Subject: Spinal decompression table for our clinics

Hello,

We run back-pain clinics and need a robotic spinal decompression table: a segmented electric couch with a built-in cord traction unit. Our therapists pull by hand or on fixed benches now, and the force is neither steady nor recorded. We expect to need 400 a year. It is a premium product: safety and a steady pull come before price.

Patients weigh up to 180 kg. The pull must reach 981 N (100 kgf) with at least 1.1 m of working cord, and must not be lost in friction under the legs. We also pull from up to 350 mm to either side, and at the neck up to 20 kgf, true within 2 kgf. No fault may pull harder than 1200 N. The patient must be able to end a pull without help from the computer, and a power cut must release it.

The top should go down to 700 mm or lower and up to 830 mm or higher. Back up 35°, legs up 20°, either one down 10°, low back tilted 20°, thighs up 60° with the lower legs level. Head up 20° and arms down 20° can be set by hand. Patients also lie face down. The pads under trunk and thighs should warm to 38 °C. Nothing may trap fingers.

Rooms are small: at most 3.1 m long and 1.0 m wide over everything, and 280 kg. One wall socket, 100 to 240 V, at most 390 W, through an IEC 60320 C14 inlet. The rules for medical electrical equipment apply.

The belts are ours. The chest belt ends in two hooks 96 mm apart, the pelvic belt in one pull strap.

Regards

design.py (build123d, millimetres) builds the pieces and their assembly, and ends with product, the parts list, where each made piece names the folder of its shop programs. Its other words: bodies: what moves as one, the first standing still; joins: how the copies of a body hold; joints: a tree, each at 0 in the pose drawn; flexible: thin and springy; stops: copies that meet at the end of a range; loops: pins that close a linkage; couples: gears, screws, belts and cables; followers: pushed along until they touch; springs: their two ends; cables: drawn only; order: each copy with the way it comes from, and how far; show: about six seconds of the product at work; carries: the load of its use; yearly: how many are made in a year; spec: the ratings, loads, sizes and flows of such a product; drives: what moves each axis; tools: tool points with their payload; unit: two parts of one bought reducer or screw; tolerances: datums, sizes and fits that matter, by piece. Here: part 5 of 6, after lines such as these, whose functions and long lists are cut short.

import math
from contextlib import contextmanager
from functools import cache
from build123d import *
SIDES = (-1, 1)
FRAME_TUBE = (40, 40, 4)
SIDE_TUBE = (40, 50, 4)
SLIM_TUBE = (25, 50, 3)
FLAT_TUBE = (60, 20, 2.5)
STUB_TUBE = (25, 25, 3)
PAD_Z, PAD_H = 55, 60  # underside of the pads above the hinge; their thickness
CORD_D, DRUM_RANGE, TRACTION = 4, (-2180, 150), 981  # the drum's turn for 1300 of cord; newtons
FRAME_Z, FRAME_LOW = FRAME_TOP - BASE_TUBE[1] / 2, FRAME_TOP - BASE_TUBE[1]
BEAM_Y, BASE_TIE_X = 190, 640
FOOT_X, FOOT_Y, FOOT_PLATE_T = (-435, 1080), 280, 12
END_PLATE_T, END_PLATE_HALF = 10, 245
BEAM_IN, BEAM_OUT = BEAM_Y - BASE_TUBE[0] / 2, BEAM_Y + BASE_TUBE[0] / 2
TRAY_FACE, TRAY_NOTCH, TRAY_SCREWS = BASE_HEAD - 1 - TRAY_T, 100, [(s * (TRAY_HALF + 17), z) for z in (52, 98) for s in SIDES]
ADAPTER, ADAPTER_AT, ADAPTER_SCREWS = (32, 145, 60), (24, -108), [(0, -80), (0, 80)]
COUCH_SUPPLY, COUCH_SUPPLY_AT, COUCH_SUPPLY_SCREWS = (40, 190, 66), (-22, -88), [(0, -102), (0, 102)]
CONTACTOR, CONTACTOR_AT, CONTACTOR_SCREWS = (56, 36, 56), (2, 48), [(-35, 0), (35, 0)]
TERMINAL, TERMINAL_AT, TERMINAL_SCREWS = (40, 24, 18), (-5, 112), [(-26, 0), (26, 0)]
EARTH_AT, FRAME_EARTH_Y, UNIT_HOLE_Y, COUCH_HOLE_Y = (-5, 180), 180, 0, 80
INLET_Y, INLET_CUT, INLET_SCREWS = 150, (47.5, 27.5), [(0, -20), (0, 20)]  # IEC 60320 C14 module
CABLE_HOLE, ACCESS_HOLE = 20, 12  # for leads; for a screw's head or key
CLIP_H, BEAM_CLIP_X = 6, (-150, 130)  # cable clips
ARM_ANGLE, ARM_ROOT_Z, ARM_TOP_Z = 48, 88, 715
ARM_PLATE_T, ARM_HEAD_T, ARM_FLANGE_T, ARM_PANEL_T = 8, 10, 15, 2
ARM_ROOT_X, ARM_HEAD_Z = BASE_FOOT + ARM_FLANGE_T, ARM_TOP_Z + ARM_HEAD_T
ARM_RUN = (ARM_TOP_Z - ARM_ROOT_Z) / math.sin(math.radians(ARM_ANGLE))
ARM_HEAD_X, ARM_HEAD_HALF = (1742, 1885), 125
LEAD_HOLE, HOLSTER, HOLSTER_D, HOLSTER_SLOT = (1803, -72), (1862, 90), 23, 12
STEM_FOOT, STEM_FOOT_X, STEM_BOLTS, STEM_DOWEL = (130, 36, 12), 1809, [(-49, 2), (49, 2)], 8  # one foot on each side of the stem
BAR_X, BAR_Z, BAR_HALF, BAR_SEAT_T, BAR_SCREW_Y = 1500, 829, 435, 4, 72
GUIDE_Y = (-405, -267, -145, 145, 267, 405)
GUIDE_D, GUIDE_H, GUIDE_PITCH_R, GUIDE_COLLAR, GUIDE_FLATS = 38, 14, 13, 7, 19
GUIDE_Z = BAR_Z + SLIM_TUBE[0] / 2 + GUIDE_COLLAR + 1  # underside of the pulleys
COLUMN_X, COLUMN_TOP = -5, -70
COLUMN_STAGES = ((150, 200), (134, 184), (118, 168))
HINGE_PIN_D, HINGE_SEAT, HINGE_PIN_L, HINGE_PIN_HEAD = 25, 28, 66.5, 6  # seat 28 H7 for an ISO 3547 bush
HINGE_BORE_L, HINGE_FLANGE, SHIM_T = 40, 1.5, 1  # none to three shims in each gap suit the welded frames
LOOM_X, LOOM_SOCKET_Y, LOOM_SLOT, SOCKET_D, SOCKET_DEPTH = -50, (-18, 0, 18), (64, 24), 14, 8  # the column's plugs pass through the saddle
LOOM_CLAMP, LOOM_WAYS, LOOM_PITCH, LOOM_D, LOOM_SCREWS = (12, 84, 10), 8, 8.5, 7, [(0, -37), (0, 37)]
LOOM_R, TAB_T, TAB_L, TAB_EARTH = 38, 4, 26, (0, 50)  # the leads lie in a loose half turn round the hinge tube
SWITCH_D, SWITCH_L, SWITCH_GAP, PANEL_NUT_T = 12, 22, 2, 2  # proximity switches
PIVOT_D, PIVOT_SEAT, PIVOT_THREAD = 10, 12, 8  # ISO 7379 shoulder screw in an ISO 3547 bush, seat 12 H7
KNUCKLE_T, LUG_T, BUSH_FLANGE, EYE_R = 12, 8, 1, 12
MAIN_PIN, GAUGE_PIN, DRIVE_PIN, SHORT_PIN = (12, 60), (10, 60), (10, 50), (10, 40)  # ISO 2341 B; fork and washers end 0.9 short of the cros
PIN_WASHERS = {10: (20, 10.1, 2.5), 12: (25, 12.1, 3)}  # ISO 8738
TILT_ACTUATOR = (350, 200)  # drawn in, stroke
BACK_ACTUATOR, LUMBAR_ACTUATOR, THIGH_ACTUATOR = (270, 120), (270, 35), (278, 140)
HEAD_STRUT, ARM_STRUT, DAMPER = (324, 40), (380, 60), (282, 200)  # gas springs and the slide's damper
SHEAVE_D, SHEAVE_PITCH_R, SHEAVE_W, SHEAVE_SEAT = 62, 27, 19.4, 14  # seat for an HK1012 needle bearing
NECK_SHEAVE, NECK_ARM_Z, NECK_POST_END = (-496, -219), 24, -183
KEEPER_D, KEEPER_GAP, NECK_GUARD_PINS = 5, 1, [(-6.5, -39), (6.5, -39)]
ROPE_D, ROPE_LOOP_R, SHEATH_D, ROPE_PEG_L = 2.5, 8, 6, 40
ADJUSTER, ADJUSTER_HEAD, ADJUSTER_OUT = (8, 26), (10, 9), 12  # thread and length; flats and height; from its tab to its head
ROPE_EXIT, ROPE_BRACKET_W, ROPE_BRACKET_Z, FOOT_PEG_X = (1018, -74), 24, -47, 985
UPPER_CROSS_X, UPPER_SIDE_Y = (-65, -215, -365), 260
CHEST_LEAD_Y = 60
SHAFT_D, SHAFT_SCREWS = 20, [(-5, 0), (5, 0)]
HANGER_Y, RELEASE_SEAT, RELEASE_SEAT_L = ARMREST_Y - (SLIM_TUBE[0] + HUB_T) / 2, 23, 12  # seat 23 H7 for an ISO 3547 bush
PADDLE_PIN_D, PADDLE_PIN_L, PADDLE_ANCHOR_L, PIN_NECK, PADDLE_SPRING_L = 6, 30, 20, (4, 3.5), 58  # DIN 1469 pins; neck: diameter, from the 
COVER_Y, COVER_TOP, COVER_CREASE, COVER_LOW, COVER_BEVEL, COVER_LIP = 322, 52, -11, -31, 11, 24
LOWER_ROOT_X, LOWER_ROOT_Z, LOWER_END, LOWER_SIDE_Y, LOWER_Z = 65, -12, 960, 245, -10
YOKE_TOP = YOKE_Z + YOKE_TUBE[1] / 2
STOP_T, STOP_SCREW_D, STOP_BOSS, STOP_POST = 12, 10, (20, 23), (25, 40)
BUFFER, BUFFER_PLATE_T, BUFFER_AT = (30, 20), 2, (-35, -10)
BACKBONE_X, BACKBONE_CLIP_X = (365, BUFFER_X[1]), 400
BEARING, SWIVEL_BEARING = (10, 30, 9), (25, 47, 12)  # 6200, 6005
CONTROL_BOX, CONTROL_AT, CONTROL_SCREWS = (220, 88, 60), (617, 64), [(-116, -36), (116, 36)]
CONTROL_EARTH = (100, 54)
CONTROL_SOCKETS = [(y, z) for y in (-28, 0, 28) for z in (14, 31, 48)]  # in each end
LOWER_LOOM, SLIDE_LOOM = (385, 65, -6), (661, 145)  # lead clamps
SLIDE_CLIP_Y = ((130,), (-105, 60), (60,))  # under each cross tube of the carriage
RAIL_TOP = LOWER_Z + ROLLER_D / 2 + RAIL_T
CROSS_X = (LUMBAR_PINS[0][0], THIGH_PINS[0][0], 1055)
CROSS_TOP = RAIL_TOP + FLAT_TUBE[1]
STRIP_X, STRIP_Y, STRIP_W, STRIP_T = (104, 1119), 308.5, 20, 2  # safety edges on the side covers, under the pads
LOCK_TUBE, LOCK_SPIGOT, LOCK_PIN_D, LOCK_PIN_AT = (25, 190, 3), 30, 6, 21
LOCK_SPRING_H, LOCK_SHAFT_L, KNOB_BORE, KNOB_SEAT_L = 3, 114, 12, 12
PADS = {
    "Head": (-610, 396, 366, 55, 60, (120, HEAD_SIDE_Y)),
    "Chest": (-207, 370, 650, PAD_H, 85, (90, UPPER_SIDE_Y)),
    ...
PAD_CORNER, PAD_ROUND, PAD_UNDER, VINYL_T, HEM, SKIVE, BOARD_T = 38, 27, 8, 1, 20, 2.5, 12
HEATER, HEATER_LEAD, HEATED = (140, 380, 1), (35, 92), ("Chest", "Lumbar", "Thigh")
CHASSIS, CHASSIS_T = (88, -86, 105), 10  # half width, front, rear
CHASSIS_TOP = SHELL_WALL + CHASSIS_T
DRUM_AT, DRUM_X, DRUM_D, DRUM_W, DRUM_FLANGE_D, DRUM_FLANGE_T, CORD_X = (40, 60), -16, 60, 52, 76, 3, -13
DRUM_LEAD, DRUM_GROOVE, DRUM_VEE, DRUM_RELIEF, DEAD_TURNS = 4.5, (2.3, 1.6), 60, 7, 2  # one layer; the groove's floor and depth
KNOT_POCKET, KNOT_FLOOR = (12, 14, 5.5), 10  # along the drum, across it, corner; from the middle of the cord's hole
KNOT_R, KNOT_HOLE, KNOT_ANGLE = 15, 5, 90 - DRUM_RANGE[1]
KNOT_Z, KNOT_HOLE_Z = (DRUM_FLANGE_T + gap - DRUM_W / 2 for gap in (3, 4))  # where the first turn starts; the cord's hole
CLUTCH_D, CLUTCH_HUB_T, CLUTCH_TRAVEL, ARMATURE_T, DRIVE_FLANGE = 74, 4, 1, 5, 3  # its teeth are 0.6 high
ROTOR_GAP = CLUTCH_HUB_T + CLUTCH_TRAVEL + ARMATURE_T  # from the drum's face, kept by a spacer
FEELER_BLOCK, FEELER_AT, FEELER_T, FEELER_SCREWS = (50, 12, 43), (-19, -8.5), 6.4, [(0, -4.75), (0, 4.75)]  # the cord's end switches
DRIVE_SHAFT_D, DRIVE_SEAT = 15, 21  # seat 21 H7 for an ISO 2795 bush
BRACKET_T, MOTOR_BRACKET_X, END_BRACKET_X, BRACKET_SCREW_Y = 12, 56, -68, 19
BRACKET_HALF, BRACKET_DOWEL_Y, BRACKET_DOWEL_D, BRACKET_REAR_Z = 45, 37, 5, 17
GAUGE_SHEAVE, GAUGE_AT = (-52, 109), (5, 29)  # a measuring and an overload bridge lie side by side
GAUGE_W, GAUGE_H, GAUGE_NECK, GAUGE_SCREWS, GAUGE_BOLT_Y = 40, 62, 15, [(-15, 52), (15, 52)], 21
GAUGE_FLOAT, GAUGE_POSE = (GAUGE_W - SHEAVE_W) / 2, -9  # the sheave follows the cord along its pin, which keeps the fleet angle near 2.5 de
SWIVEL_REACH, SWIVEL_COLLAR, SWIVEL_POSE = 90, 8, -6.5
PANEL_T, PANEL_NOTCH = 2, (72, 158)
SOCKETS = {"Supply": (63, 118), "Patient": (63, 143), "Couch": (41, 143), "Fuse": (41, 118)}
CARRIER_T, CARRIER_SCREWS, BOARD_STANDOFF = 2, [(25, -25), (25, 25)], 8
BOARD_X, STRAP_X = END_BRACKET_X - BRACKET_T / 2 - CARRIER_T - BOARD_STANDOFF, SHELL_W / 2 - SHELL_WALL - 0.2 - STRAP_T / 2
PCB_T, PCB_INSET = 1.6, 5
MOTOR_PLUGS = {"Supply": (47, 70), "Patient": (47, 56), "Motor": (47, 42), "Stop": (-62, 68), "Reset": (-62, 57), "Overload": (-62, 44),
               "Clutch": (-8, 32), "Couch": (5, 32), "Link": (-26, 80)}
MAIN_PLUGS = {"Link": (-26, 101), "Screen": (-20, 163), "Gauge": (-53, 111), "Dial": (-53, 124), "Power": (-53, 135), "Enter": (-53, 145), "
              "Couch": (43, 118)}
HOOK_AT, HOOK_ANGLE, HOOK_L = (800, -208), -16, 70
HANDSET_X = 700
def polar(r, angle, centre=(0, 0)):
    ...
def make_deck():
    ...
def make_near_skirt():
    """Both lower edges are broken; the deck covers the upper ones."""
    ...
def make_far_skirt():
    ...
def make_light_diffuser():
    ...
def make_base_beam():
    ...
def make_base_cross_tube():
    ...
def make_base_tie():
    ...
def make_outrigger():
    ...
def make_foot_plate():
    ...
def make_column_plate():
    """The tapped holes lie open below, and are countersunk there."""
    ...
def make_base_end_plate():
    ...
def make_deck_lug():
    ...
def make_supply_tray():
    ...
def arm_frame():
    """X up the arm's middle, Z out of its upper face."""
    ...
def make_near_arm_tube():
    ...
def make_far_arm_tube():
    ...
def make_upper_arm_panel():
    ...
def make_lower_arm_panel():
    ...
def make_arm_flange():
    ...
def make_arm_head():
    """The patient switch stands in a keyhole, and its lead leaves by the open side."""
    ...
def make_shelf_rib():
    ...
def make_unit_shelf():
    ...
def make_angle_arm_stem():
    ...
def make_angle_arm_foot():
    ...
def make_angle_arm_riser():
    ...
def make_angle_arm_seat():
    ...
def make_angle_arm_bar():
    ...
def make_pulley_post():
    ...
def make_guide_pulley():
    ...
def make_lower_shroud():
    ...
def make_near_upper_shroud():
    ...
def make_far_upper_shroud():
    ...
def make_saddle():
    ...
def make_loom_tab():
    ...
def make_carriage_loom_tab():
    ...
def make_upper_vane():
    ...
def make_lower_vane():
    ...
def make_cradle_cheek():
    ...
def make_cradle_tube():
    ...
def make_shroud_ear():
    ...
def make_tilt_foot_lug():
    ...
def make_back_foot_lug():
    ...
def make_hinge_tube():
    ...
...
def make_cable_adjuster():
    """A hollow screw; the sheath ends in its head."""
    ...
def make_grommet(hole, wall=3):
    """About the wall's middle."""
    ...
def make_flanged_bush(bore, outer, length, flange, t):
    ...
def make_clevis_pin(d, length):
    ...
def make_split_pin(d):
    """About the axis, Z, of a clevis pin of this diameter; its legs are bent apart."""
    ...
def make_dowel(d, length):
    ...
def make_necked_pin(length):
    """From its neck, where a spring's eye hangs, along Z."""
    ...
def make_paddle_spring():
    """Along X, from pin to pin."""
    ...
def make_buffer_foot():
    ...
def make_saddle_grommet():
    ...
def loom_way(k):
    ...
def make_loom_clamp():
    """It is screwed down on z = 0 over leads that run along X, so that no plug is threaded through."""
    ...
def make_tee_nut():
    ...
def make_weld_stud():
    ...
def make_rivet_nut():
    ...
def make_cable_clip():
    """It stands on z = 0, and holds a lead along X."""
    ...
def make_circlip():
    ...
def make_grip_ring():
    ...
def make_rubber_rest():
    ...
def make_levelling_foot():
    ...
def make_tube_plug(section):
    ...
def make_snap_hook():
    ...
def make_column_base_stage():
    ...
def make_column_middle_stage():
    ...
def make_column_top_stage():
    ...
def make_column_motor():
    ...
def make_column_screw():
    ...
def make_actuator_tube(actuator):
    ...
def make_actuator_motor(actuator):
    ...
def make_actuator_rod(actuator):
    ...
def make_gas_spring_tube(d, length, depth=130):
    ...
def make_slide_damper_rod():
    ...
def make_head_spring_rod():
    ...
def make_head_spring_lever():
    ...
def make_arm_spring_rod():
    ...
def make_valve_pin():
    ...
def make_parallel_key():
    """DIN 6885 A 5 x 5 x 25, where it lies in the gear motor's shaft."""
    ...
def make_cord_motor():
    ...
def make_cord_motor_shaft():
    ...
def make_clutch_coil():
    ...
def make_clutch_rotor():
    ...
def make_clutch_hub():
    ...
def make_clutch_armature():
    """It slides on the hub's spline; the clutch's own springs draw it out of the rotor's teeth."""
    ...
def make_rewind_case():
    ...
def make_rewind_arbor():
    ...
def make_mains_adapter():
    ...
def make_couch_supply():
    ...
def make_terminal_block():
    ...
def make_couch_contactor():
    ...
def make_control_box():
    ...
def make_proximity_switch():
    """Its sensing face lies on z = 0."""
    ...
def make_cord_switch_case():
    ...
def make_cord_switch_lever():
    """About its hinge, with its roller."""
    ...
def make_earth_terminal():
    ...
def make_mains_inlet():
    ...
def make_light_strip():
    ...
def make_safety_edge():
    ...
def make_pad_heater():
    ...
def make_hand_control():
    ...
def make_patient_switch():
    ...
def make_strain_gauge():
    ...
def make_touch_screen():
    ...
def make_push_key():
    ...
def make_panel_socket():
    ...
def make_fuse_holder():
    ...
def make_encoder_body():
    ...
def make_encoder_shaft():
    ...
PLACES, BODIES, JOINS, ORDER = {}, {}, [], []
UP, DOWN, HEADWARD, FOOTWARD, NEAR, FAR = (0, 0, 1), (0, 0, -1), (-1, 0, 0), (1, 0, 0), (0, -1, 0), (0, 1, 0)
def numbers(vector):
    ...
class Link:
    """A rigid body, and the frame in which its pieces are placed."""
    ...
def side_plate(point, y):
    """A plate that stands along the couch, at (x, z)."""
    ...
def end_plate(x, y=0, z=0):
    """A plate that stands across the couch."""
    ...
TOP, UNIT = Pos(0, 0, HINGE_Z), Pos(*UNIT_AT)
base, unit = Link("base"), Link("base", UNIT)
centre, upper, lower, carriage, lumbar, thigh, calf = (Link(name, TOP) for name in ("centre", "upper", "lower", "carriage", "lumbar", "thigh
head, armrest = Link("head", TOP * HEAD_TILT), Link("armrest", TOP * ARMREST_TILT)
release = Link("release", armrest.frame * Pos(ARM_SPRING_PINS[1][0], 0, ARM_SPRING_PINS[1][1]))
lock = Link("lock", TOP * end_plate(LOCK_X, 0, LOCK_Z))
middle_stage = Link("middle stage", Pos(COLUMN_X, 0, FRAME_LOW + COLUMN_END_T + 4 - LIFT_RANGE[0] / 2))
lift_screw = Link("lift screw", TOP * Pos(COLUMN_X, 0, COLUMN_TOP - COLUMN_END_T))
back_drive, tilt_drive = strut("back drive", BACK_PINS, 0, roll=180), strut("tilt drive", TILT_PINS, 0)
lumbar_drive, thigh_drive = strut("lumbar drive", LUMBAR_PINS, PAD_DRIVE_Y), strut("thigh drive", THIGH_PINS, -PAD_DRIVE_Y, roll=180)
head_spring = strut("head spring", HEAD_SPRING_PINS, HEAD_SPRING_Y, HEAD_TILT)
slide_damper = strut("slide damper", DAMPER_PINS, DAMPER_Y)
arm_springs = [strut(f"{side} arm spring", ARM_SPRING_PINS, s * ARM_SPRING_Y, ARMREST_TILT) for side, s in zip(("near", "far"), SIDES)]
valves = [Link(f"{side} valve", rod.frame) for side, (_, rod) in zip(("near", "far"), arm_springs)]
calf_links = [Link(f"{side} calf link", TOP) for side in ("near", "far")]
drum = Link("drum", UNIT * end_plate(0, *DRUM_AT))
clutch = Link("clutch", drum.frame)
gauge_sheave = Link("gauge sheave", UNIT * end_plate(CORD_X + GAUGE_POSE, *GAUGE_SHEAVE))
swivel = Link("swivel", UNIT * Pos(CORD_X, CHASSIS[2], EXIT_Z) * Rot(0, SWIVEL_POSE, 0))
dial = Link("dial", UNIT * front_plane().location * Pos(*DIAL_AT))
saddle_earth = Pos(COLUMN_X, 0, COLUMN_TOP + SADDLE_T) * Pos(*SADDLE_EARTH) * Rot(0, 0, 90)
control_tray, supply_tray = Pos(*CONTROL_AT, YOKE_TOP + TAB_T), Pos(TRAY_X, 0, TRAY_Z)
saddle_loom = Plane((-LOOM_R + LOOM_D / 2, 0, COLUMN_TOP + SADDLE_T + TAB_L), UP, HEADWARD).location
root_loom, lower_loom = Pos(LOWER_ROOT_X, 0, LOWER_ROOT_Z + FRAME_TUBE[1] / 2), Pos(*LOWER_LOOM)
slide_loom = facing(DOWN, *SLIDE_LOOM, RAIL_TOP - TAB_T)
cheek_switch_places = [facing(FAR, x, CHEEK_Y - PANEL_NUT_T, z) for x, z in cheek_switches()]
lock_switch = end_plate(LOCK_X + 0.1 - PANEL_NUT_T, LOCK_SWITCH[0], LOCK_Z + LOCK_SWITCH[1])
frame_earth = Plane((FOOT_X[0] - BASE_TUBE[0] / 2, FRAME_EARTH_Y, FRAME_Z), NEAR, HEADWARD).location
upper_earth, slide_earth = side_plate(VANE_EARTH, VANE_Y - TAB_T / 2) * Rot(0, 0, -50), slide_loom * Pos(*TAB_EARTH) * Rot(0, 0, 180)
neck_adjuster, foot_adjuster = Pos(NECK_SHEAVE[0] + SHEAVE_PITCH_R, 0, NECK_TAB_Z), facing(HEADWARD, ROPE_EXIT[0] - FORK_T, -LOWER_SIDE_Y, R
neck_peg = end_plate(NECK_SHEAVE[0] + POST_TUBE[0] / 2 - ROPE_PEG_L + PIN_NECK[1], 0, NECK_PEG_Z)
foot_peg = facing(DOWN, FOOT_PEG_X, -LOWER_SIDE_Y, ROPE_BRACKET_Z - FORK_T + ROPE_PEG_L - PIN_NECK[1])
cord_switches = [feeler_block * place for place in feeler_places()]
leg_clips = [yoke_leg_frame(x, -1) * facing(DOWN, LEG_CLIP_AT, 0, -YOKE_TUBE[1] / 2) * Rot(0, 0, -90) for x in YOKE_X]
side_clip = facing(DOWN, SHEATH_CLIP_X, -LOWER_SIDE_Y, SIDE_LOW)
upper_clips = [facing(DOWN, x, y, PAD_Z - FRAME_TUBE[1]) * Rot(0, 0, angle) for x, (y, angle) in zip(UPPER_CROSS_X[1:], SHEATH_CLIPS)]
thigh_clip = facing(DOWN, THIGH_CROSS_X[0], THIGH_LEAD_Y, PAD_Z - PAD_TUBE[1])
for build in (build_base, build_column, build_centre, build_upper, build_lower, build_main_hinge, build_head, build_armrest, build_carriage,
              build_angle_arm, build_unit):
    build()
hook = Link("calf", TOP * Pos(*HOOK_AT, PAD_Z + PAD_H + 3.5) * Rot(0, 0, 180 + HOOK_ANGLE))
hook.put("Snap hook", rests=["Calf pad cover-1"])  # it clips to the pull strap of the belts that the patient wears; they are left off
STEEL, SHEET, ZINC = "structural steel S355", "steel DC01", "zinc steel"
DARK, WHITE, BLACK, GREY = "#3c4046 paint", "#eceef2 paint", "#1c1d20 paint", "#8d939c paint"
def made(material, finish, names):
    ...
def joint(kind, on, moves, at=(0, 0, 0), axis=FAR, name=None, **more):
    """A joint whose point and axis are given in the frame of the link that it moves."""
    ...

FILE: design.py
def tilt(on, moves, point, axis, limits, pose=0, **more):
    return joint("hinge", on, moves, (point[0], 0, point[1]), axis, range=[a - pose for a in limits], **more)


STRUTS = [(centre, back_drive, upper, BACK_ACTUATOR), (lower, tilt_drive, centre, TILT_ACTUATOR), (carriage, lumbar_drive, lumbar, LUMBAR_ACTUATOR),
          (carriage, thigh_drive, thigh, THIGH_ACTUATOR), (upper, head_spring, head, HEAD_STRUT), *[(upper, spring, armrest, ARM_STRUT) for spring in arm_springs],
          (lower, slide_damper, carriage, DAMPER)]


def stroke(links, size):
    out = math.dist(*[link.at(0, 0, 0) for link in links]) - size[0]
    return joint("slide", *links, axis=FOOTWARD, range=numbers((-out, size[1] - out)))


def lead(d, *stations, finish="black rubber"):
    """A cable through stations (link, x, y, z), each with a heading or else headed from its neighbour before to the one after."""
    points = [Vector(link.at(*point[:3])) for link, *point in stations]
    through = []
    for k, (link, *point) in enumerate(stations):
        heading = Vector(link.way(point[3])) if len(point) > 3 else points[min(k + 1, len(points) - 1)] - points[max(k - 1, 0)]
        through.append([link.name, numbers(points[k]), numbers(heading.normalized())])
    return {"d": d, "finish": finish, "through": through}


def round_wheel(link, centre, r, angles):
    """Stations of the cord on a wheel that lies in the link's XY plane."""
    sense = math.copysign(90, angles[-1] - angles[0])
    return [(link, *polar(r, a, centre), centre[2], (*polar(1, a + sense), 0)) for a in angles]


def traction_cord():
    gauge, guide = Link("base", UNIT * end_plate(CORD_X + GAUGE_POSE)), (BAR_X, GUIDE_Y[0], GUIDE_Z + GUIDE_H / 2)
    barrel, wound = Link("base", drum.frame * Pos(0, 0, DRUM_X + KNOT_Z)), 360 * DEAD_TURNS + DRUM_RANGE[1]
    turns = [(barrel, *polar((DRUM_D + CORD_D) / 2, KNOT_ANGLE + a), DRUM_LEAD * a / 360, (*polar(1, KNOT_ANGLE + a + 90), 0)) for a in range(wound % 60, wound + 1, 60)]
    knot = Link("base", drum.frame * Pos(0, 0, DRUM_X) * knot_planes()[0].location)
    return lead(CORD_D, *[(knot, 0, 0, along, UP) for along in (-KNOT_POCKET[1], DRUM_D / 2 - CORD_D)], *turns,
                *round_wheel(gauge, (*GAUGE_SHEAVE, 0), SHEAVE_PITCH_R, (270, 225, 180, 135, 90)),
                *round_wheel(swivel, (-SHEAVE_PITCH_R, SWIVEL_REACH, 0), SHEAVE_PITCH_R, (0, 50, 100, 150)),
                *round_wheel(base, guide, GUIDE_PITCH_R, (-30, -70, -90 + HOOK_ANGLE)), (calf, 1115, -300, PAD_Z + PAD_H - 2), (hook, 0, 0, 0, FOOTWARD))


def at_place(link, place, *point):
    return Link(link.name, link.frame * place), *point


def neck_cord():
    """The hook takes the rope's loop at the foot end. Its other loop goes up through the face hole to a breakaway link and the neck set, which are left off like the belts."""
    def loop(link, peg, toward):
        """From the throat, which lies toward an angle of the peg's frame, round the peg and back."""
        hub, throat = Link(link.name, link.frame * peg * Rot(0, 0, toward)), 5 * ROPE_LOOP_R
        centre = (ROPE_LOOP_R - (PIN_NECK[0] + ROPE_D) / 2 - 1, 0, 0)
        return [(hub, throat, 0, 0, HEADWARD), *round_wheel(hub, centre, ROPE_LOOP_R, (90, 180, 270)), (hub, throat, -ROPE_D, 0, FOOTWARD)]

    def through(link, place, inward):
        ends = [at_place(link, place, 0, 0, z, UP if inward else DOWN) for z in (ADJUSTER_OUT - ADJUSTER[1], ADJUSTER_OUT, ADJUSTER_OUT + 20)]
        return ends if inward else ends[::-1]

    def clipped(link, places):
        return [at_place(link, place, 0, 0, CLIP_H, HEADWARD) for place in places]

    y = -LOWER_SIDE_Y
    sheath = [*through(lower, foot_adjuster, True)[1:], *clipped(lower, [*leg_clips[::-1], side_clip]), (centre, -10, -215, -52),
              *clipped(upper, upper_clips), (upper, -444, -19, -42), *through(upper, neck_adjuster, False)[:2]]
    sheave = Link("upper", TOP * side_plate(NECK_SHEAVE, 0))
    return [
        lead(SHEATH_D, *sheath),
        lead(ROPE_D, *through(lower, foot_adjuster, False)[1:], (lower, ROPE_EXIT[0] + 50, y, -45, UP), *loop(lower, foot_peg, 0), finish="bright steel"),
        lead(ROPE_D, *through(upper, neck_adjuster, False)[1:], *round_wheel(sheave, (0, 0, 0), SHEAVE_PITCH_R - (CORD_D - ROPE_D) / 2, (0, -45, -90, -135, -180)),
             *loop(upper, neck_peg, -90), finish="bright steel"),
    ]


def earth(link, place, *stations):
    """An earth lead, from its ring terminal on."""
    return lead(3, at_place(link, place, 16, 0, 2, FOOTWARD), *stations, finish="green plastic")


def base_leads():
    def on_tray(at, x, y, z, heading):
        return at_place(base, supply_tray * Pos(*at), x, y, z, heading)

    def terminal(side, y, heading):
        return on_tray(TERMINAL_AT, y, side * TERMINAL[1] / 2, 11, heading)

    def through_frame(y):
        return [(base, FOOT_X[0] + s * 22, y, FRAME_Z, FOOTWARD) for s in SIDES]

    def past_column(s):
        return [*through_frame(UNIT_HOLE_Y + 3 * s), *[(base, clip + a * 9, CLIP_H - BEAM_IN, FRAME_Z + 1.5 * s, FOOTWARD) for clip, a in zip(BEAM_CLIP_X, SIDES)]]

    def to_unit(socket, y, beside=0):
        x, z = SOCKETS[socket]
        return [(base, BASE_TIE_X - 30, y, FRAME_Z, FOOTWARD), (base, ARM_ROOT_X - 4, y, FRAME_Z, FOOTWARD), (arm, 50, y, -8, FOOTWARD), (arm, ARM_RUN - 60, LEAD_HOLE[1] + y, -20, FOOTWARD),
                (base, LEAD_HOLE[0] - y, LEAD_HOLE[1], ARM_TOP_Z + 2, UP), (base, 1812 - y, -66, 785), (unit, x + beside, 150, z - 25), (unit, x + beside, CHASSIS[2] + 8, z, NEAR)]

    column, low, arm = COLUMN_STAGES[0][0] / 2, FRAME_LOW + 7, Link("base", arm_frame())
    (patient_x, patient_z), clear = SOCKETS["Patient"], ARM_HEAD_X[1] + 12
    return [
        lead(7, (base, TRAY_FACE + 30, INLET_Y, FRAME_Z, FOOTWARD), on_tray(TERMINAL_AT, 8, 44, 34, DOWN), terminal(1, 0, NEAR)),
        earth(base, supply_tray * Pos(*EARTH_AT), on_tray(EARTH_AT, 30, -20, 8, NEAR), terminal(1, 12, NEAR)),
        earth(base, frame_earth, (base, -475, 150, 85), (base, -490, 160, 60), terminal(1, 16, NEAR)),
        lead(6, terminal(-1, -12, NEAR), (base, -547, 50, 46, NEAR), (base, -516, 19, 46, FOOTWARD), (base, -490, -10, 45, NEAR), on_tray(ADAPTER_AT, -4, ADAPTER[1] / 2, 18, NEAR)),
        lead(7, terminal(-1, 6, NEAR), on_tray(CONTACTOR_AT, -1, CONTACTOR[1] / 2, 14, NEAR)),
        lead(7, on_tray(CONTACTOR_AT, -16, -CONTACTOR[1] / 2, 40, NEAR), on_tray(COUCH_SUPPLY_AT, 8, COUCH_SUPPLY[1] / 2, 40, NEAR)),
        lead(7, on_tray(COUCH_SUPPLY_AT, -12, COUCH_SUPPLY[1] / 2, 54, FAR), (base, -544, 56, 82, FAR), (base, -510, COUCH_HOLE_Y, 80, FOOTWARD), *through_frame(COUCH_HOLE_Y),
             (base, -330, -20, low + 10), (base, -270, 130, low + 10), (base, -190, 70, low, FOOTWARD), (base, -150, 70, low, FOOTWARD), (base, COLUMN_X - column, 70, 62, FOOTWARD)),
        lead(5, on_tray(ADAPTER_AT, 2, ADAPTER[1] / 2, 51, FAR), *past_column(-1), *to_unit("Supply", -4.5)),
        lead(3, on_tray(CONTACTOR_AT, 18, -CONTACTOR[1] / 2, 46, NEAR), *past_column(1), *to_unit("Couch", 0, 2)),
        lead(4, (base, COLUMN_X + column, -45, 62, FOOTWARD), (base, 115, -45, low, FOOTWARD), (base, 150, -45, low, FOOTWARD), *to_unit("Couch", 4, -1.5)),
        lead(3, (base, *HOLSTER, ARM_HEAD_Z - 20, DOWN), (base, clear - 12, HOLSTER[1] - 16, ARM_HEAD_Z - 36), (base, clear, 30, ARM_HEAD_Z), (base, clear - 6, -40, 810),
             (unit, patient_x + 4, 150, patient_z - 18), (unit, patient_x, CHASSIS[2] + 8, patient_z, NEAR)),
        *[lead(3, (base, COLUMN_X + column, s * 70, 62, FOOTWARD), (base, 115, s * 70, low, FOOTWARD), (base, 150, s * 160, 32, (0, s, 0)), (base, 150, s * 203, 32, (0, s, 0)), (base, 150, s * (BEAM_OUT + 3), 48, UP)) for s in SIDES],
    ]


def couch_leads():
    def clamped(link, place, k):
        return [at_place(link, place, s * 6, loom_way(k), LOOM_D / 2, FOOTWARD) for s in SIDES]

    def socket(end, k):
        return [at_place(lower, control_tray, end * (CONTROL_BOX[0] / 2 + out), *CONTROL_SOCKETS[k], (-end, 0, 0)) for out in (14, -SOCKET_DEPTH)]

    def round_hinge(k, angles):
        arc = [(centre, x, loom_way(k), z, (z, 0, -x)) for x, z in (polar(LOOM_R, angle) for angle in angles)]
        return [*arc, *clamped(lower, root_loom, k), (lower, 280, LOWER_LOOM[1] + 16 + loom_way(k), 0, FOOTWARD), *clamped(lower, lower_loom, k), *socket(-1, k + 1)]

    def over_hinge(k):
        return [*clamped(centre, saddle_loom, k), *round_hinge(k, (180, 125, 70))]

    def over_slide(k):
        """The lead lies in a U that rolls as the carriage runs."""
        y = SLIDE_LOOM[1] - loom_way(k)
        return [*clamped(carriage, slide_loom, k), (lower, 870, y, -2, FOOTWARD), (lower, 950 - 6 * k, 104, -18, NEAR), (lower, 870, CONTROL_AT[1] + CONTROL_SOCKETS[k][0], -34, HEADWARD), *socket(1, k)]

    def heater(link, name):
        return [(link, PADS[name][0] + HEATER_LEAD[0], HEATER_LEAD[1], z, DOWN) for z in (PAD_Z + PAD_H - VINYL_T - HEATER[2], PAD_Z - 2)]

    def switch(k, heading):
        return at_place(centre, cheek_switch_places[k], 0, 0, SWITCH_L, heading)

    def edge(x, s, inward=1):
        """From a safety edge in over the rail, or back."""
        way = (0, -s * inward, 0)
        return [(carriage, x, s * (STRIP_Y - STRIP_W / 2), COVER_TOP + STRIP_T / 2, way), (carriage, x, s * 284, 38, (0, 0, -inward)), (carriage, x, s * 268, CROSS_TOP - 10, way)][::inward]

    under, ((heater_y,), (thigh_y, lock_y), _) = RAIL_TOP - CLIP_H, SLIDE_CLIP_Y
    beside = CROSS_X[1] - FLAT_TUBE[0] / 2 - CLIP_H
    return [
        earth(centre, saddle_earth, (centre, -56, -42, -54), *over_hinge(0)),
        *[lead(d, (centre, LOOM_X, y, COLUMN_TOP - SOCKET_DEPTH, UP), *over_hinge(k)) for d, y, k in zip((4, 6, 7), LOOM_SOCKET_Y, (1, 2, 3))],
        lead(6, (back_drive[0], 77, -78, 0, FOOTWARD), (centre, -118, 60, -90, UP), (centre, -85, 28, -50), (centre, -56, 8, -52), *over_hinge(4)),
        lead(6, (tilt_drive[0], 50, -100, 0, NEAR), (lower, 350, -125, -60), *[(lower, BACKBONE_CLIP_X, s * 16, YOKE_TOP - CLIP_H, FAR) for s in SIDES], (lower, 420, 38, -60), *socket(-1, 0)),
        lead(4, switch(2, UP), (centre, -20, 130, -225), (centre, -120, 126, -80, UP), (centre, -100, 132, -52, FOOTWARD), (centre, -40, 136, -44), switch(0, DOWN)),
        lead(4, switch(1, UP), (centre, -2, 133, -32, HEADWARD), switch(0, DOWN)),
        lead(4, switch(0, UP), (centre, -44, 128, -46), (centre, -66, 100, -54), (centre, -64, 45, -53), (centre, -52, 18, -52), *over_hinge(5)),
        lead(4, *heater(upper, "Chest"), (upper, -125, 70, 14), *[(upper, UPPER_CROSS_X[0] + s * 6, CHEST_LEAD_Y, PAD_Z - FRAME_TUBE[1] - CLIP_H, FOOTWARD) for s in SIDES], (upper, -36, 48, 14), *round_hinge(6, (110, 70))),
        earth(upper, upper_earth, (upper, -38, 78, -16), (upper, -35, 56, 12), *round_hinge(7, (110, 70))),
        lead(4, (carriage, HANDSET_X - 80, COVER_Y + 10, 20, HEADWARD), (carriage, 580, 332, -30), (carriage, 570, 280, -58), (carriage, 570, 215, -50), (carriage, 590, 180, -4), *over_slide(0)),
        lead(5, (lumbar_drive[0], 30, -45, 0, HEADWARD), (carriage, 470, 126, -30), (carriage, 580, 165, 0), *over_slide(1)),
        lead(4, *heater(lumbar, "Lumbar"), (carriage, 183, 104, 10), (carriage, 220, 128, -28, FOOTWARD), (carriage, 290, heater_y, under, FOOTWARD),
             (carriage, CROSS_X[0] - 35, heater_y, under, FOOTWARD), (carriage, CROSS_X[0] + 35, heater_y, under, FOOTWARD), *over_slide(2)),
        lead(4, *heater(thigh, "Thigh"), (thigh, 462, 92, 39, HEADWARD), (thigh, 400, 88, 39, HEADWARD), at_place(thigh, thigh_clip, 0, 0, CLIP_H, HEADWARD),
             (carriage, 280, 105, 20, FAR), (carriage, 310, heater_y, 12, FOOTWARD), (carriage, CROSS_X[0] - 35, heater_y, under - 1, FOOTWARD),
             (carriage, CROSS_X[0] + 35, heater_y, under - 1, FOOTWARD), *over_slide(3)),
        lead(5, (thigh_drive[0], 30, -45, 0, HEADWARD), (carriage, 655, -118, -28), (carriage, 660, -108, 0), (carriage, CROSS_X[1] + 8, thigh_y, under, HEADWARD), (carriage, CROSS_X[1] - 32, thigh_y, under, HEADWARD),
             (carriage, 555, -70, 20, FAR), (carriage, 555, 95, 20, FAR), (carriage, 590, 138, 6), *over_slide(4)),
        lead(4, at_place(carriage, lock_switch, 0, 0, SWITCH_L, UP), (carriage, 1072, 28, -28), (carriage, 1078, lock_y - 4, -4), (carriage, CROSS_X[2] + 6, lock_y, under, HEADWARD),
             (carriage, CROSS_X[1] - 10, lock_y, under, HEADWARD), (carriage, 575, 95, under, FAR), (carriage, 610, 131, 6), *over_slide(5)),
        lead(3, *edge(beside, -1), *edge(beside, 1, -1)),
        lead(3, *edge(beside - 40, 1), (carriage, 540, 140, 24, NEAR), (carriage, 565, 112, 0, FOOTWARD), (carriage, 615, 123, 0, FOOTWARD), *over_slide(6)),
        earth(carriage, slide_earth, (carriage, 628, 105, 6, FAR), *over_slide(7)),
        earth(lower, control_tray * Pos(*CONTROL_EARTH), (lower, 772, 114, -38), *socket(1, 8)),
    ]


def unit_leads():
    def plug(at, heading=FOOTWARD):
        return BOARD_X - PCB_T, *at, heading

    def to(at, *points, d=2.5):
        return lead(d, *[(unit, *point) for point in (*points, plug(at))])

    def socket(name, depth=16, heading=NEAR):
        return SOCKETS[name][0], CHASSIS[2] + PANEL_T - depth, SOCKETS[name][1], heading

    def gauge(s, face, heading):
        return CORD_X + s * GAUGE_AT[0], GAUGE_SHEAVE[0] + face * (GAUGE_NECK / 2 + 0.4), gauge_z, heading

    def feeler(k, heading):
        return *(cord_switches[k] * Pos(-2.9, 0)).position, heading

    gauge_z, motor_x = CHASSIS_TOP + GAUGE_AT[1], MOTOR_BRACKET_X + 11
    return [
        lead(3, *[(unit, *p) for p in (socket("Supply"), (50, 68, 118), socket("Fuse", 28, FAR))]),
        to(MOTOR_PLUGS["Supply"], socket("Fuse", 28), (32, 64, 150), (0, 62, 180), (-76, 62, 182, HEADWARD), (-102, 60, 150), (-104, 52, 90), d=3),
        to(MOTOR_PLUGS["Patient"], socket("Patient"), (48, 76, 160), (0, 68, 184), (-76, 68, 184, HEADWARD), (-105, 68, 150), (-106, 60, 70)),
        to(MOTOR_PLUGS["Couch"], socket("Couch"), (34, 72, 165), (0, 72, 186), (-76, 72, 186, HEADWARD), (-105, 74, 150), (-104, 68, 50), (-104, 22, 32)),
        to(MOTOR_PLUGS["Motor"], (motor_x, 50, 199, HEADWARD), (-60, 56, 195), (-98, 66, 165), (-98, 72, 70), (-100, 58, 42), d=3),
        to(MOTOR_PLUGS["Clutch"], (MOTOR_BRACKET_X - 14, 10, DRUM_AT[1], NEAR), (32, -70, 42), (-20, -94, 36, HEADWARD), (-85, -86, 34), (-104, -40, 32)),
        to(MOTOR_PLUGS["Stop"], (-29, -94, 106, HEADWARD), (-58, -92, 88), (-92, -82, 72)),
        to(MOTOR_PLUGS["Reset"], (-64, -92, 105, HEADWARD), (-84, -88, 88), (-100, -76, 62)),
        to(MOTOR_PLUGS["Overload"], gauge(1, -1, NEAR), (-45, -86, 42), (-92, -80, 44), d=2),
        to(MOTOR_PLUGS["Link"], plug(MAIN_PLUGS["Link"], HEADWARD), (-100, -22, 90, DOWN)),
        to(MAIN_PLUGS["Encoder"], (motor_x, 44, 199, HEADWARD), (-60, 36, 192), (-104, 34, 165)),
        to(MAIN_PLUGS["Couch"], socket("Couch"), (36, 76, 168), (0, 76, 189), (-76, 76, 189, HEADWARD), (-108, 56, 150)),
        to(MAIN_PLUGS["Screen"], (-69.5, -10, 211, HEADWARD), (-98, -16, 190)),
        to(MAIN_PLUGS["Gauge"], gauge(-1, -1, NEAR), (-45, -82, 48), (-86, -84, 56), (-106, -68, 95), d=2),
        *[lead(1.5, *[(unit, *p) for p in (gauge(s, 1, FAR), (CORD_X + s * 16, GAUGE_SHEAVE[0] + 16, gauge_z), (CORD_X + s * 26, GAUGE_SHEAVE[0], gauge_z, NEAR),
                                          (CORD_X + s * 16, GAUGE_SHEAVE[0] - 16, gauge_z), gauge(s, -1, FAR))]) for s in SIDES],
        lead(2, *[(unit, *p) for p in (feeler(1, NEAR), (FEELER_AT[0], -23, DRUM_AT[1] - 4, HEADWARD), feeler(0, FAR))]),
        to(MAIN_PLUGS["Ends"], feeler(0, NEAR), (-52, -22, 75), (-58, -5, 160), (-76, 22, 184, HEADWARD), (-100, 40, 168)),
        to(MAIN_PLUGS["Dial"], (30, -100, 129, HEADWARD), (-20, -94, 128), (-82, -84, 126)),
        to(MAIN_PLUGS["Power"], (-64, -94, 106, HEADWARD), (-96, -76, 118)),
        to(MAIN_PLUGS["Enter"], (-64, -91, 148, HEADWARD), (-94, -76, 146)),
        to(MAIN_PLUGS["Escape"], (-29, -91, 148, HEADWARD), (-58, -86, 162), (-92, -76, 160)),
    ]


def copies(piece, shape):
    return [place * shape for place in PLACES[piece]]


if __name__ == "__main__":
    assembly = Compound(children=[
        *copies("Base beam", make_base_beam()),  # Base beam
        *copies("Base cross tube", make_base_cross_tube()),  # Base cross tube
        *copies("Base tie", make_base_tie()),  # Base tie
        *copies("Outrigger", make_outrigger()),  # Outrigger
        *copies("Base end plate", make_base_end_plate()),  # Base end plate
        *copies("Foot plate", make_foot_plate()),  # Foot plate
        *copies("Column plate", make_column_plate()),  # Column plate
        *copies("Deck lug", make_deck_lug()),  # Deck lug
        *copies("Near skirt", make_near_skirt()),  # Near skirt
        *copies("Far skirt", make_far_skirt()),  # Far skirt
        *copies("Levelling foot", make_levelling_foot()),  # Levelling foot
        *copies("Thin nut M12", make_nut(12, 18, 6)),  # Thin nut M12
        *copies("Grommet 20", make_grommet(CABLE_HOLE)),  # Grommet 20
        *copies("End plate grommet", make_grommet(CABLE_HOLE, END_PLATE_T)),  # End plate grommet
        *copies("Cable clip", make_cable_clip()),  # Cable clip
        *copies("Light strip", make_light_strip()),  # Light strip
        *copies("Light diffuser", make_light_diffuser()),  # Light diffuser
        *copies("Earth terminal", make_earth_terminal()),  # Earth terminal
        *copies("Serrated washer M4", make_washer(8, 4.3, 1)),  # Serrated washer M4
        *copies("Screw M4x8", make_button_screw(4, 8)),  # Screw M4x8
        *copies("Rivet nut", make_rivet_nut()),  # Rivet nut
        *copies("Supply tray", make_supply_tray()),  # Supply tray
        *copies("Mains adapter", make_mains_adapter()),  # Mains adapter
        *copies("Couch supply", make_couch_supply()),  # Couch supply
        *copies("Couch contactor", make_couch_contactor()),  # Couch contactor
        *copies("Terminal block", make_terminal_block()),  # Terminal block
        *copies("Mains inlet", make_mains_inlet()),  # Mains inlet
        *copies("Screw M3x6", make_button_screw(3, 6)),  # Screw M3x6
        *copies("Screw M4x16", make_button_screw(4, 16)),  # Screw M4x16
        *copies("Column base stage", make_column_base_stage()),  # Column base stage
        *copies("Column middle stage", make_column_middle_stage()),  # Column middle stage
        *copies("Column top stage", make_column_top_stage()),  # Column top stage
        *copies("Column motor", make_column_motor()),  # Column motor
        *copies("Column screw", make_column_screw()),  # Column screw
        *copies("Thread-locked screw M10x25", make_cap_screw(10, 25)),  # Thread-locked screw M10x25
        *copies("Lower shroud", make_lower_shroud()),  # Lower shroud
        *copies("Deck", make_deck()),  # Deck
        *copies("Weld stud", make_weld_stud()),  # Weld stud
        *copies("Flange nut M5", make_nut(5, 8, 5, 11.8)),  # Flange nut M5
        *copies("Saddle", make_saddle()),  # Saddle
        *copies("Cradle cheek", make_cradle_cheek()),  # Cradle cheek
        *copies("Cradle tube", make_cradle_tube()),  # Cradle tube
        *copies("Tilt foot lug", make_tilt_foot_lug()),  # Tilt foot lug
        *copies("Back foot lug", make_back_foot_lug()),  # Back foot lug
        *copies("Shroud ear", make_shroud_ear()),  # Shroud ear
        *copies("Hinge tube", make_hinge_tube()),  # Hinge tube
        *copies("Hinge boss", make_hinge_boss()),  # Hinge boss
        *copies("Loom tab", make_loom_tab()),  # Loom tab
        *copies("Saddle grommet", make_saddle_grommet()),  # Saddle grommet
        *copies("Loom clamp", make_loom_clamp()),  # Loom clamp
        *copies("Panel nut M12", make_nut(12, 14, PANEL_NUT_T)),  # Panel nut M12
        *copies("Interlock switch", make_proximity_switch()),  # Interlock switch
        *copies("Back actuator motor", make_actuator_motor(BACK_ACTUATOR)),  # Back actuator motor
        *copies("Back actuator tube", make_actuator_tube(BACK_ACTUATOR)),  # Back actuator tube
        *copies("Back actuator rod", make_actuator_rod(BACK_ACTUATOR)),  # Back actuator rod
        *copies("Pin washer 12", make_washer(*PIN_WASHERS[12])),  # Pin washer 12
        *copies("Clevis pin 12x60", make_clevis_pin(*MAIN_PIN)),  # Clevis pin 12x60
        *copies("Split pin 12", make_split_pin(12)),  # Split pin 12
        *copies("Near upper shroud", make_near_upper_shroud()),  # Near upper shroud
        *copies("Far upper shroud", make_far_upper_shroud()),  # Far upper shroud
        *copies("Upper root tube", make_upper_root_tube()),  # Upper root tube
        *copies("Upper side tube", make_upper_side_tube()),  # Upper side tube
        *copies("Upper cross tube", make_upper_cross_tube()),  # Upper cross tube
        *copies("Upper hub plate", make_upper_hub_plate()),  # Upper hub plate
        *copies("Back lever", make_back_lever()),  # Back lever
        *copies("Upper vane", make_upper_vane()),  # Upper vane
        *copies("Spring hanger", make_spring_hanger()),  # Spring hanger
        *copies("Head spring lug", make_head_spring_lug()),  # Head spring lug
        *copies("Head hinge lug", make_head_hinge_lug()),  # Head hinge lug
        *copies("Belt anchor", make_belt_anchor()),  # Belt anchor
        *copies("Neck pulley arm", make_neck_pulley_arm()),  # Neck pulley arm
        *copies("Neck pulley post", make_neck_pulley_post()),  # Neck pulley post
        *copies("Neck pulley cheek", make_neck_pulley_cheek()),  # Neck pulley cheek
        *copies("Neck cord tab", make_neck_cord_tab()),  # Neck cord tab
        *copies("Hinge bush", make_flanged_bush(HINGE_PIN_D, HINGE_SEAT, 11.5, 35, HINGE_FLANGE)),  # Hinge bush
        *copies("Pivot bush", make_flanged_bush(PIVOT_D, PIVOT_SEAT, 9, 18, BUSH_FLANGE)),  # Pivot bush
        *copies("Cord sheave", make_cord_sheave()),  # Cord sheave
        *copies("Needle bearing", make_washer(SHEAVE_SEAT, PIVOT_D, 12)),  # Needle bearing
        *copies("Pin washer 10", make_washer(*PIN_WASHERS[10])),  # Pin washer 10
        *copies("Clevis pin 10x40", make_clevis_pin(*SHORT_PIN)),  # Clevis pin 10x40
        *copies("Split pin 10", make_split_pin(10)),  # Split pin 10
        *copies("Neck cord guard", make_neck_cord_guard()),  # Neck cord guard
        *copies("Keeper pin", make_dowel(KEEPER_D, 28)),  # Keeper pin
        *copies("Rope peg", make_necked_pin(ROPE_PEG_L)),  # Rope peg
        *copies("Cable adjuster", make_cable_adjuster()),  # Cable adjuster
        *copies("Nut M8", make_nut(8, 13, 6.8)),  # Nut M8
        *copies("Lower root tube", make_lower_root_tube()),  # Lower root tube
        *copies("Lower side tube", make_lower_side_tube()),  # Lower side tube
        *copies("Lower vane", make_lower_vane()),  # Lower vane
        *copies("Lower hub plate", make_lower_hub_plate()),  # Lower hub plate
        *copies("Slide guard", make_slide_guard()),  # Slide guard
        *copies("Yoke leg", make_yoke_leg()),  # Yoke leg
        *copies("Yoke bar", make_yoke_bar()),  # Yoke bar
        *copies("Yoke tube", make_yoke_tube()),  # Yoke tube
        *copies("Spine tube", make_spine_tube()),  # Spine tube
        *copies("Keel", make_keel()),  # Keel

        *copies("Slide catch", make_slide_catch()),  # Slide catch
        *copies("Backbone", make_backbone()),  # Backbone
        *copies("Tilt head lug", make_tilt_head_lug()),  # Tilt head lug
        *copies("Backbone cap", make_backbone_cap()),  # Backbone cap
        *copies("Home buffer seat", make_home_buffer_seat()),  # Home buffer seat
        *copies("Damper lug", make_damper_lug()),  # Damper lug
        *copies("Neck cord stub", make_neck_cord_stub()),  # Neck cord stub
        *copies("Neck cord bracket", make_neck_cord_bracket()),  # Neck cord bracket
        *copies("Stub plug", make_tube_plug(STUB_TUBE)),  # Stub plug
        *copies("Control tray", make_control_tray()),  # Control tray
        *copies("Roller boss", make_roller_boss()),  # Roller boss
        *copies("Buffer foot", make_buffer_foot()),  # Buffer foot
        *copies("Buffer rubber", make_washer(BUFFER[0], 0, BUFFER[1] - 2 * BUFFER_PLATE_T)),  # Buffer rubber
        *copies("Buffer face", make_washer(BUFFER[0], 0, BUFFER_PLATE_T)),  # Buffer face
        *copies("Shim ring", make_washer(16, 10, 1)),  # Shim ring
        *copies("Slide roller", make_slide_roller()),  # Slide roller
        *copies("Bearing outer ring", make_washer(BEARING[1], 16.5, BEARING[2])),  # Bearing outer ring
        *copies("Bearing inner ring", make_washer(16.4, BEARING[0], BEARING[2])),  # Bearing inner ring
        *copies("Shoulder screw 10x12", make_shoulder_screw(12)),  # Shoulder screw 10x12
        *copies("Control box", make_control_box()),  # Control box
        *copies("Hinge shim", make_washer(35, HINGE_PIN_D, SHIM_T)),  # Hinge shim
        *copies("Hinge pin", make_hinge_pin()),  # Hinge pin
        *copies("Thread-locked screw M12x90", make_cap_screw(12, 90)),  # Thread-locked screw M12x90
        *copies("Tilt actuator motor", make_actuator_motor(TILT_ACTUATOR)),  # Tilt actuator motor
        *copies("Tilt actuator tube", make_actuator_tube(TILT_ACTUATOR)),  # Tilt actuator tube
        *copies("Tilt actuator rod", make_actuator_rod(TILT_ACTUATOR)),  # Tilt actuator rod
        *copies("Hinge cap", make_hinge_cap()),  # Hinge cap
        *copies("Cap light ring", make_cap_light_ring()),  # Cap light ring
        *copies("Cap disc", make_cap_disc()),  # Cap disc
        *copies("Head side tube", make_head_side_tube()),  # Head side tube
        *copies("Head cross tube", make_head_cross_tube()),  # Head cross tube
        *copies("Head knuckle", make_head_knuckle()),  # Head knuckle
        *copies("Head spring ear", make_head_spring_ear()),  # Head spring ear
        *copies("Shoulder screw 10x10", make_shoulder_screw(10)),  # Shoulder screw 10x10
        *copies("Head stop pin", make_shoulder_screw(10)),  # Head stop pin
        *copies("Head spring tube", make_gas_spring_tube(22, 250)),  # Head spring tube
        *copies("Head spring rod", make_head_spring_rod()),  # Head spring rod
        *copies("Head spring lever", make_head_spring_lever()),  # Head spring lever
        *copies("Head pad board", make_head_pad_board()),  # Head pad board
        *copies("Tee nut", make_tee_nut()),  # Tee nut
        *copies("Head pad foam", make_head_pad_foam()),  # Head pad foam
        *copies("Head pad cover", make_head_pad_cover()),  # Head pad cover
        *copies("Screw M6x12", make_cap_screw(6, 12)),  # Screw M6x12
        *copies("Armrest tube", make_armrest_tube()),  # Armrest tube
        *copies("Armrest tie", make_armrest_tie()),  # Armrest tie
        *copies("Armrest knuckle", make_armrest_knuckle()),  # Armrest knuckle
        *copies("Armrest carrier", make_armrest_carrier()),  # Armrest carrier
        *copies("Release hanger", make_release_hanger()),  # Release hanger
        *copies("Spring eye", make_spring_eye()),  # Spring eye
        *copies("Grip ring", make_grip_ring()),  # Grip ring
        *copies("Armrest sleeve", make_armrest_sleeve()),  # Armrest sleeve
        *copies("Release bush", make_flanged_bush(SHAFT_D + 0.05, RELEASE_SEAT, 11.5, 30, HINGE_FLANGE)),  # Release bush
        *copies("Spring anchor pin", make_necked_pin(PADDLE_ANCHOR_L)),  # Spring anchor pin
        *copies("Tube plug", make_tube_plug(SLIM_TUBE)),  # Tube plug
        *copies("Armrest stop pin", make_shoulder_screw(12)),  # Armrest stop pin
        *copies("Arm spring tube", make_gas_spring_tube(28, 300)),  # Arm spring tube
        *copies("Arm spring rod", make_arm_spring_rod()),  # Arm spring rod
        *copies("Valve pin", make_valve_pin()),  # Valve pin
        *copies("Thin nut M10x1", make_nut(10, 16, 5)),  # Thin nut M10x1
        *copies("Release shaft", make_release_shaft()),  # Release shaft
        *copies("Release paddle", make_release_paddle()),  # Release paddle
        *copies("Paddle stop pin", make_necked_pin(PADDLE_PIN_L)),  # Paddle stop pin
        *copies("Thread-locked screw M4x12", make_button_screw(4, 12)),  # Thread-locked screw M4x12
        *copies("Near armrest cover", make_near_armrest_cover()),  # Near armrest cover
        *copies("Far armrest cover", make_far_armrest_cover()),  # Far armrest cover
        *copies("Armrest pad board", make_armrest_pad_board()),  # Armrest pad board
        *copies("Armrest pad foam", make_armrest_pad_foam()),  # Armrest pad foam
        *copies("Armrest pad cover", make_armrest_pad_cover()),  # Armrest pad cover
        *copies("Paddle spring", make_paddle_spring()),  # Paddle spring
        *copies("Chest pad board", make_chest_pad_board()),  # Chest pad board
        *copies("Chest pad foam", make_chest_pad_foam()),  # Chest pad foam
        *copies("Pad heater", make_pad_heater()),  # Pad heater
        *copies("Chest pad cover", make_chest_pad_cover()),  # Chest pad cover
        *copies("Near slide rail", make_near_slide_rail()),  # Near slide rail
        *copies("Far slide rail", make_far_slide_rail()),  # Far slide rail
        *copies("Carriage cross tube", make_carriage_cross_tube()),  # Carriage cross tube
        *copies("Carriage stop tube", make_carriage_stop_tube()),  # Carriage stop tube
        *copies("Stop boss", make_stop_boss()),  # Stop boss
        *copies("Carriage loom tab", make_carriage_loom_tab()),  # Carriage loom tab
        *copies("Cover post", make_cover_post()),  # Cover post
        *copies("Lumbar hinge lug", make_lumbar_hinge_lug()),  # Lumbar hinge lug
        *copies("Actuator hanger", make_actuator_hanger()),  # Actuator hanger
        *copies("Link foot lug", make_link_foot_lug()),  # Link foot lug
        *copies("Cover bracket", make_cover_bracket()),  # Cover bracket
        *copies("Rail end plate", make_rail_end_plate()),  # Rail end plate
        *copies("Strap loop", make_strap_loop()),  # Strap loop
        *copies("Lock hanger", make_lock_hanger()),  # Lock hanger
        *copies("Rubber rest", make_rubber_rest()),  # Rubber rest
        *copies("Spring washer M8", make_washer(14.8, 8.1, 2)),  # Spring washer M8
        *copies("Lock stop screw", make_cap_screw(8, 10)),  # Lock stop screw
        *copies("Lock switch", make_proximity_switch()),  # Lock switch
        *copies("Wave washer", make_washer(34, 27, LOCK_SPRING_H)),  # Wave washer
        *copies("Lock shaft", make_lock_shaft()),  # Lock shaft
        *copies("Lock tube", make_lock_tube()),  # Lock tube
        *copies("Lock dog", make_lock_dog()),  # Lock dog
        *copies("Lock pin", make_dowel(LOCK_PIN_D, 24)),  # Lock pin
        *copies("End cover", make_end_cover()),  # End cover
        *copies("Lock knob", make_lock_knob()),  # Lock knob
        *copies("Thigh side tube", make_thigh_side_tube()),  # Thigh side tube
        *copies("Pad cross tube", make_pad_cross_tube()),  # Pad cross tube
        *copies("Thigh knuckle", make_thigh_knuckle()),  # Thigh knuckle
        *copies("Pad knuckle", make_pad_knuckle()),  # Pad knuckle
        *copies("Thigh lever", make_thigh_lever()),  # Thigh lever
        *copies("Lumbar side tube", make_lumbar_side_tube()),  # Lumbar side tube
        *copies("Lumbar lever", make_lumbar_lever()),  # Lumbar lever
        *copies("Calf side tube", make_calf_side_tube()),  # Calf side tube
        *copies("Calf cross tube", make_calf_cross_tube()),  # Calf cross tube
        *copies("Knee lug", make_knee_lug()),  # Knee lug
        *copies("Link head lug", make_link_head_lug()),  # Link head lug
        *copies("Calf link", make_calf_link()),  # Calf link
        *copies("Lumbar actuator motor", make_actuator_motor(LUMBAR_ACTUATOR)),  # Lumbar actuator motor
        *copies("Lumbar actuator tube", make_actuator_tube(LUMBAR_ACTUATOR)),  # Lumbar actuator tube
        *copies("Lumbar actuator rod", make_actuator_rod(LUMBAR_ACTUATOR)),  # Lumbar actuator rod
        *copies("Clevis pin 10x50", make_clevis_pin(*DRIVE_PIN)),  # Clevis pin 10x50
        *copies("Thigh actuator motor", make_actuator_motor(THIGH_ACTUATOR)),  # Thigh actuator motor
        *copies("Thigh actuator tube", make_actuator_tube(THIGH_ACTUATOR)),  # Thigh actuator tube
        *copies("Thigh actuator rod", make_actuator_rod(THIGH_ACTUATOR)),  # Thigh actuator rod
        *copies("Near side cover", make_near_side_cover()),  # Near side cover
        *copies("Far side cover", make_far_side_cover()),  # Far side cover
        *copies("Safety edge", make_safety_edge()),  # Safety edge
        *copies("Lumbar pad board", make_lumbar_pad_board()),  # Lumbar pad board
        *copies("Lumbar pad foam", make_lumbar_pad_foam()),  # Lumbar pad foam
        *copies("Lumbar pad cover", make_lumbar_pad_cover()),  # Lumbar pad cover
        *copies("Thigh pad board", make_thigh_pad_board()),  # Thigh pad board
        *copies("Thigh pad foam", make_thigh_pad_foam()),  # Thigh pad foam
        *copies("Thigh pad cover", make_thigh_pad_cover()),  # Thigh pad cover
        *copies("Calf pad board", make_calf_pad_board()),  # Calf pad board
        *copies("Calf pad foam", make_calf_pad_foam()),  # Calf pad foam
        *copies("Calf pad cover", make_calf_pad_cover()),  # Calf pad cover
        *copies("Stop post", make_stop_post()),  # Stop post
        *copies("Slide stop screw", make_cap_screw(STOP_SCREW_D, 60)),  # Slide stop screw
        *copies("Slide damper tube", make_gas_spring_tube(22, 250, DAMPER[1] + 15)),  # Slide damper tube
        *copies("Slide damper rod", make_slide_damper_rod()),  # Slide damper rod
        *copies("Rail end cap", make_rail_end_cap()),  # Rail end cap
        *copies("Screw M3x8", make_button_screw(3, 8)),  # Screw M3x8
        *copies("Hand control", make_hand_control()),  # Hand control
        *copies("Arm flange", make_arm_flange()),  # Arm flange
        *copies("Near arm tube", make_near_arm_tube()),  # Near arm tube
        *copies("Far arm tube", make_far_arm_tube()),  # Far arm tube
        *copies("Arm head", make_arm_head()),  # Arm head
        *copies("Shelf rib", make_shelf_rib()),  # Shelf rib
        *copies("Unit shelf", make_unit_shelf()),  # Unit shelf
        *copies("Arm head grommet", make_grommet(CABLE_HOLE, ARM_HEAD_T)),  # Arm head grommet
        *copies("Upper arm panel", make_upper_arm_panel()),  # Upper arm panel
        *copies("Lower arm panel", make_lower_arm_panel()),  # Lower arm panel
        *copies("Stem dowel", make_dowel(STEM_DOWEL, 20)),  # Stem dowel
        *copies("Angle arm stem", make_angle_arm_stem()),  # Angle arm stem
        *copies("Angle arm foot", make_angle_arm_foot()),  # Angle arm foot
        *copies("Angle arm riser", make_angle_arm_riser()),  # Angle arm riser
        *copies("Angle arm seat", make_angle_arm_seat()),  # Angle arm seat
        *copies("Angle arm bar", make_angle_arm_bar()),  # Angle arm bar
        *copies("Pulley post", make_pulley_post()),  # Pulley post
        *copies("Thread-locked screw M8x16", make_button_screw(8, 16)),  # Thread-locked screw M8x16
        *copies("Stem plug", make_tube_plug(SIDE_TUBE)),  # Stem plug
        *copies("Guide pulley", make_guide_pulley()),  # Guide pulley
        *copies("Washer M10", make_washer(20, 10.5, 2)),  # Washer M10
        *copies("Patient switch", make_patient_switch()),  # Patient switch
        *copies("Unit chassis", make_unit_chassis()),  # Unit chassis
        *copies("Bracket dowel", make_dowel(BRACKET_DOWEL_D, 12)),  # Bracket dowel
        *copies("Motor bracket", make_motor_bracket()),  # Motor bracket
        *copies("Drive bush", make_flanged_bush(DRIVE_SHAFT_D, DRIVE_SEAT, 15, 27, DRIVE_FLANGE)),  # Drive bush
        *copies("Cord motor", make_cord_motor()),  # Cord motor
        *copies("Cord motor shaft", make_cord_motor_shaft()),  # Cord motor shaft
        *copies("Thread-locked screw M6x20", make_cap_screw(6, 20)),  # Thread-locked screw M6x20
        *copies("Parallel key", make_parallel_key()),  # Parallel key
        *copies("Clutch coil", make_clutch_coil()),  # Clutch coil
        *copies("Clutch rotor", make_clutch_rotor()),  # Clutch rotor
        *copies("Clutch spacer", make_washer(DRIVE_SEAT, DRIVE_SHAFT_D, ROTOR_GAP - DRIVE_FLANGE)),  # Clutch spacer
        *copies("Cord drum", make_cord_drum()),  # Cord drum
        *copies("Clutch hub", make_clutch_hub()),  # Clutch hub
        *copies("Clutch armature", make_clutch_armature()),  # Clutch armature
        *copies("End bracket", make_end_bracket()),  # End bracket
        *copies("Rewind case", make_rewind_case()),  # Rewind case
        *copies("Rewind arbor", make_rewind_arbor()),  # Rewind arbor
        *copies("Feeler block", make_feeler_block()),  # Feeler block
        *copies("Cord keeper", make_cord_keeper()),  # Cord keeper
        *copies("Cord switch case", make_cord_switch_case()),  # Cord switch case
        *copies("Cord switch lever", make_cord_switch_lever()),  # Cord switch lever
        *copies("Screw M2x12", make_cap_screw(2, 12)),  # Screw M2x12
        *copies("Exit post", make_exit_post()),  # Exit post
        *copies("Swivel housing", make_swivel_housing()),  # Swivel housing
        *copies("Swivel bearing outer ring", make_washer(SWIVEL_BEARING[1], 32.1, SWIVEL_BEARING[2])),  # Swivel bearing outer ring
        *copies("Swivel bearing inner ring", make_washer(32, SWIVEL_BEARING[0], SWIVEL_BEARING[2])),  # Swivel bearing inner ring
        *copies("Countersunk screw M6x30", make_countersunk_screw(6, 30)),  # Countersunk screw M6x30
        *copies("Rear panel", make_rear_panel()),  # Rear panel
        *copies("Supply socket", make_panel_socket()),  # Supply socket
        *copies("Patient socket", make_panel_socket()),  # Patient socket
        *copies("Couch socket", make_panel_socket()),  # Couch socket
        *copies("Fuse holder", make_fuse_holder()),  # Fuse holder
        *copies("Swivel spindle", make_swivel_spindle()),  # Swivel spindle
        *copies("Swivel cheek", make_swivel_cheek()),  # Swivel cheek
        *copies("Circlip", make_circlip()),  # Circlip
        *copies("Gauge beam", make_gauge_beam()),  # Gauge beam
        *copies("Strain gauge", make_strain_gauge()),  # Strain gauge
        *copies("Gauge cheek", make_gauge_cheek()),  # Gauge cheek
        *copies("Clevis pin 10x60", make_clevis_pin(*GAUGE_PIN)),  # Clevis pin 10x60
        *copies("Countersunk screw M4x20", make_countersunk_screw(4, 20)),  # Countersunk screw M4x20
        *copies("Countersunk screw M6x20", make_countersunk_screw(6, 20)),  # Countersunk screw M6x20
        *copies("Countersunk screw M8x25", make_countersunk_screw(8, 25)),  # Countersunk screw M8x25
        *copies("Board carrier", make_board_carrier()),  # Board carrier
        *copies("Board standoff", make_washer(4.2, 3, CARRIER_T + BOARD_STANDOFF)),  # Board standoff
        *copies("Main board", make_main_board()),  # Main board
        *copies("Motor board", make_motor_board()),  # Motor board
        *copies("Lower shell", make_lower_shell()),  # Lower shell
        *copies("Left handle foot", make_left_handle_foot()),  # Left handle foot
        *copies("Tapping screw", make_tapping_screw()),  # Tapping screw
        *copies("Right handle foot", make_right_handle_foot()),  # Right handle foot
        *copies("Shell strap", make_shell_strap()),  # Shell strap
        *copies("Upper shell", make_upper_shell()),  # Upper shell
        *copies("Left handle", make_left_handle()),  # Left handle
        *copies("Right handle", make_right_handle()),  # Right handle
        *copies("Fascia", make_fascia()),  # Fascia
        *copies("Touch screen", make_touch_screen()),  # Touch screen
        *copies("Power key", make_push_key()),  # Power key
        *copies("Stop key", make_push_key()),  # Stop key
        *copies("Menu key", make_push_key()),  # Menu key
        *copies("Encoder body", make_encoder_body()),  # Encoder body
        *copies("Encoder shaft", make_encoder_shaft()),  # Encoder shaft
        *copies("Panel nut M7", make_nut(7, 10, 2)),  # Panel nut M7
        *copies("Dial light ring", make_dial_light_ring()),  # Dial light ring
        *copies("Dial", make_dial()),  # Dial
        *copies("Screw M8x20", make_cap_screw(8, 20)),  # Screw M8x20
        *copies("Snap hook", make_snap_hook()),  # Snap hook
    ])

product = {
    "name": "Robotic spinal decompression table",
    "yearly": 400,
    "pieces": {
        **made(STEEL, DARK, "Base beam, Base cross tube, Base tie, Outrigger, Base end plate, Foot plate, Column plate, Supply tray, Deck lug, Near skirt, Far skirt"),
        **made(STEEL, DARK, "Arm flange, Near arm tube, Far arm tube, Arm head, Shelf rib, Unit shelf"),
        **made(STEEL, WHITE, "Angle arm stem, Angle arm foot, Angle arm riser, Angle arm seat, Angle arm bar"),
        **made(STEEL, DARK, "Saddle, Cradle cheek, Cradle tube, Tilt foot lug, Back foot lug, Shroud ear, Hinge tube, Hinge boss, Loom tab, Upper vane, Lower vane"),
        **made(STEEL, DARK, "Upper root tube, Upper side tube, Upper cross tube, Upper hub plate, Back lever, Spring hanger, Head spring lug, Head hinge lug, Belt anchor"),
        **made(STEEL, GREY, "Neck pulley arm, Neck pulley post, Neck pulley cheek, Neck cord tab, Neck cord guard, Neck cord bracket, Strap loop"),
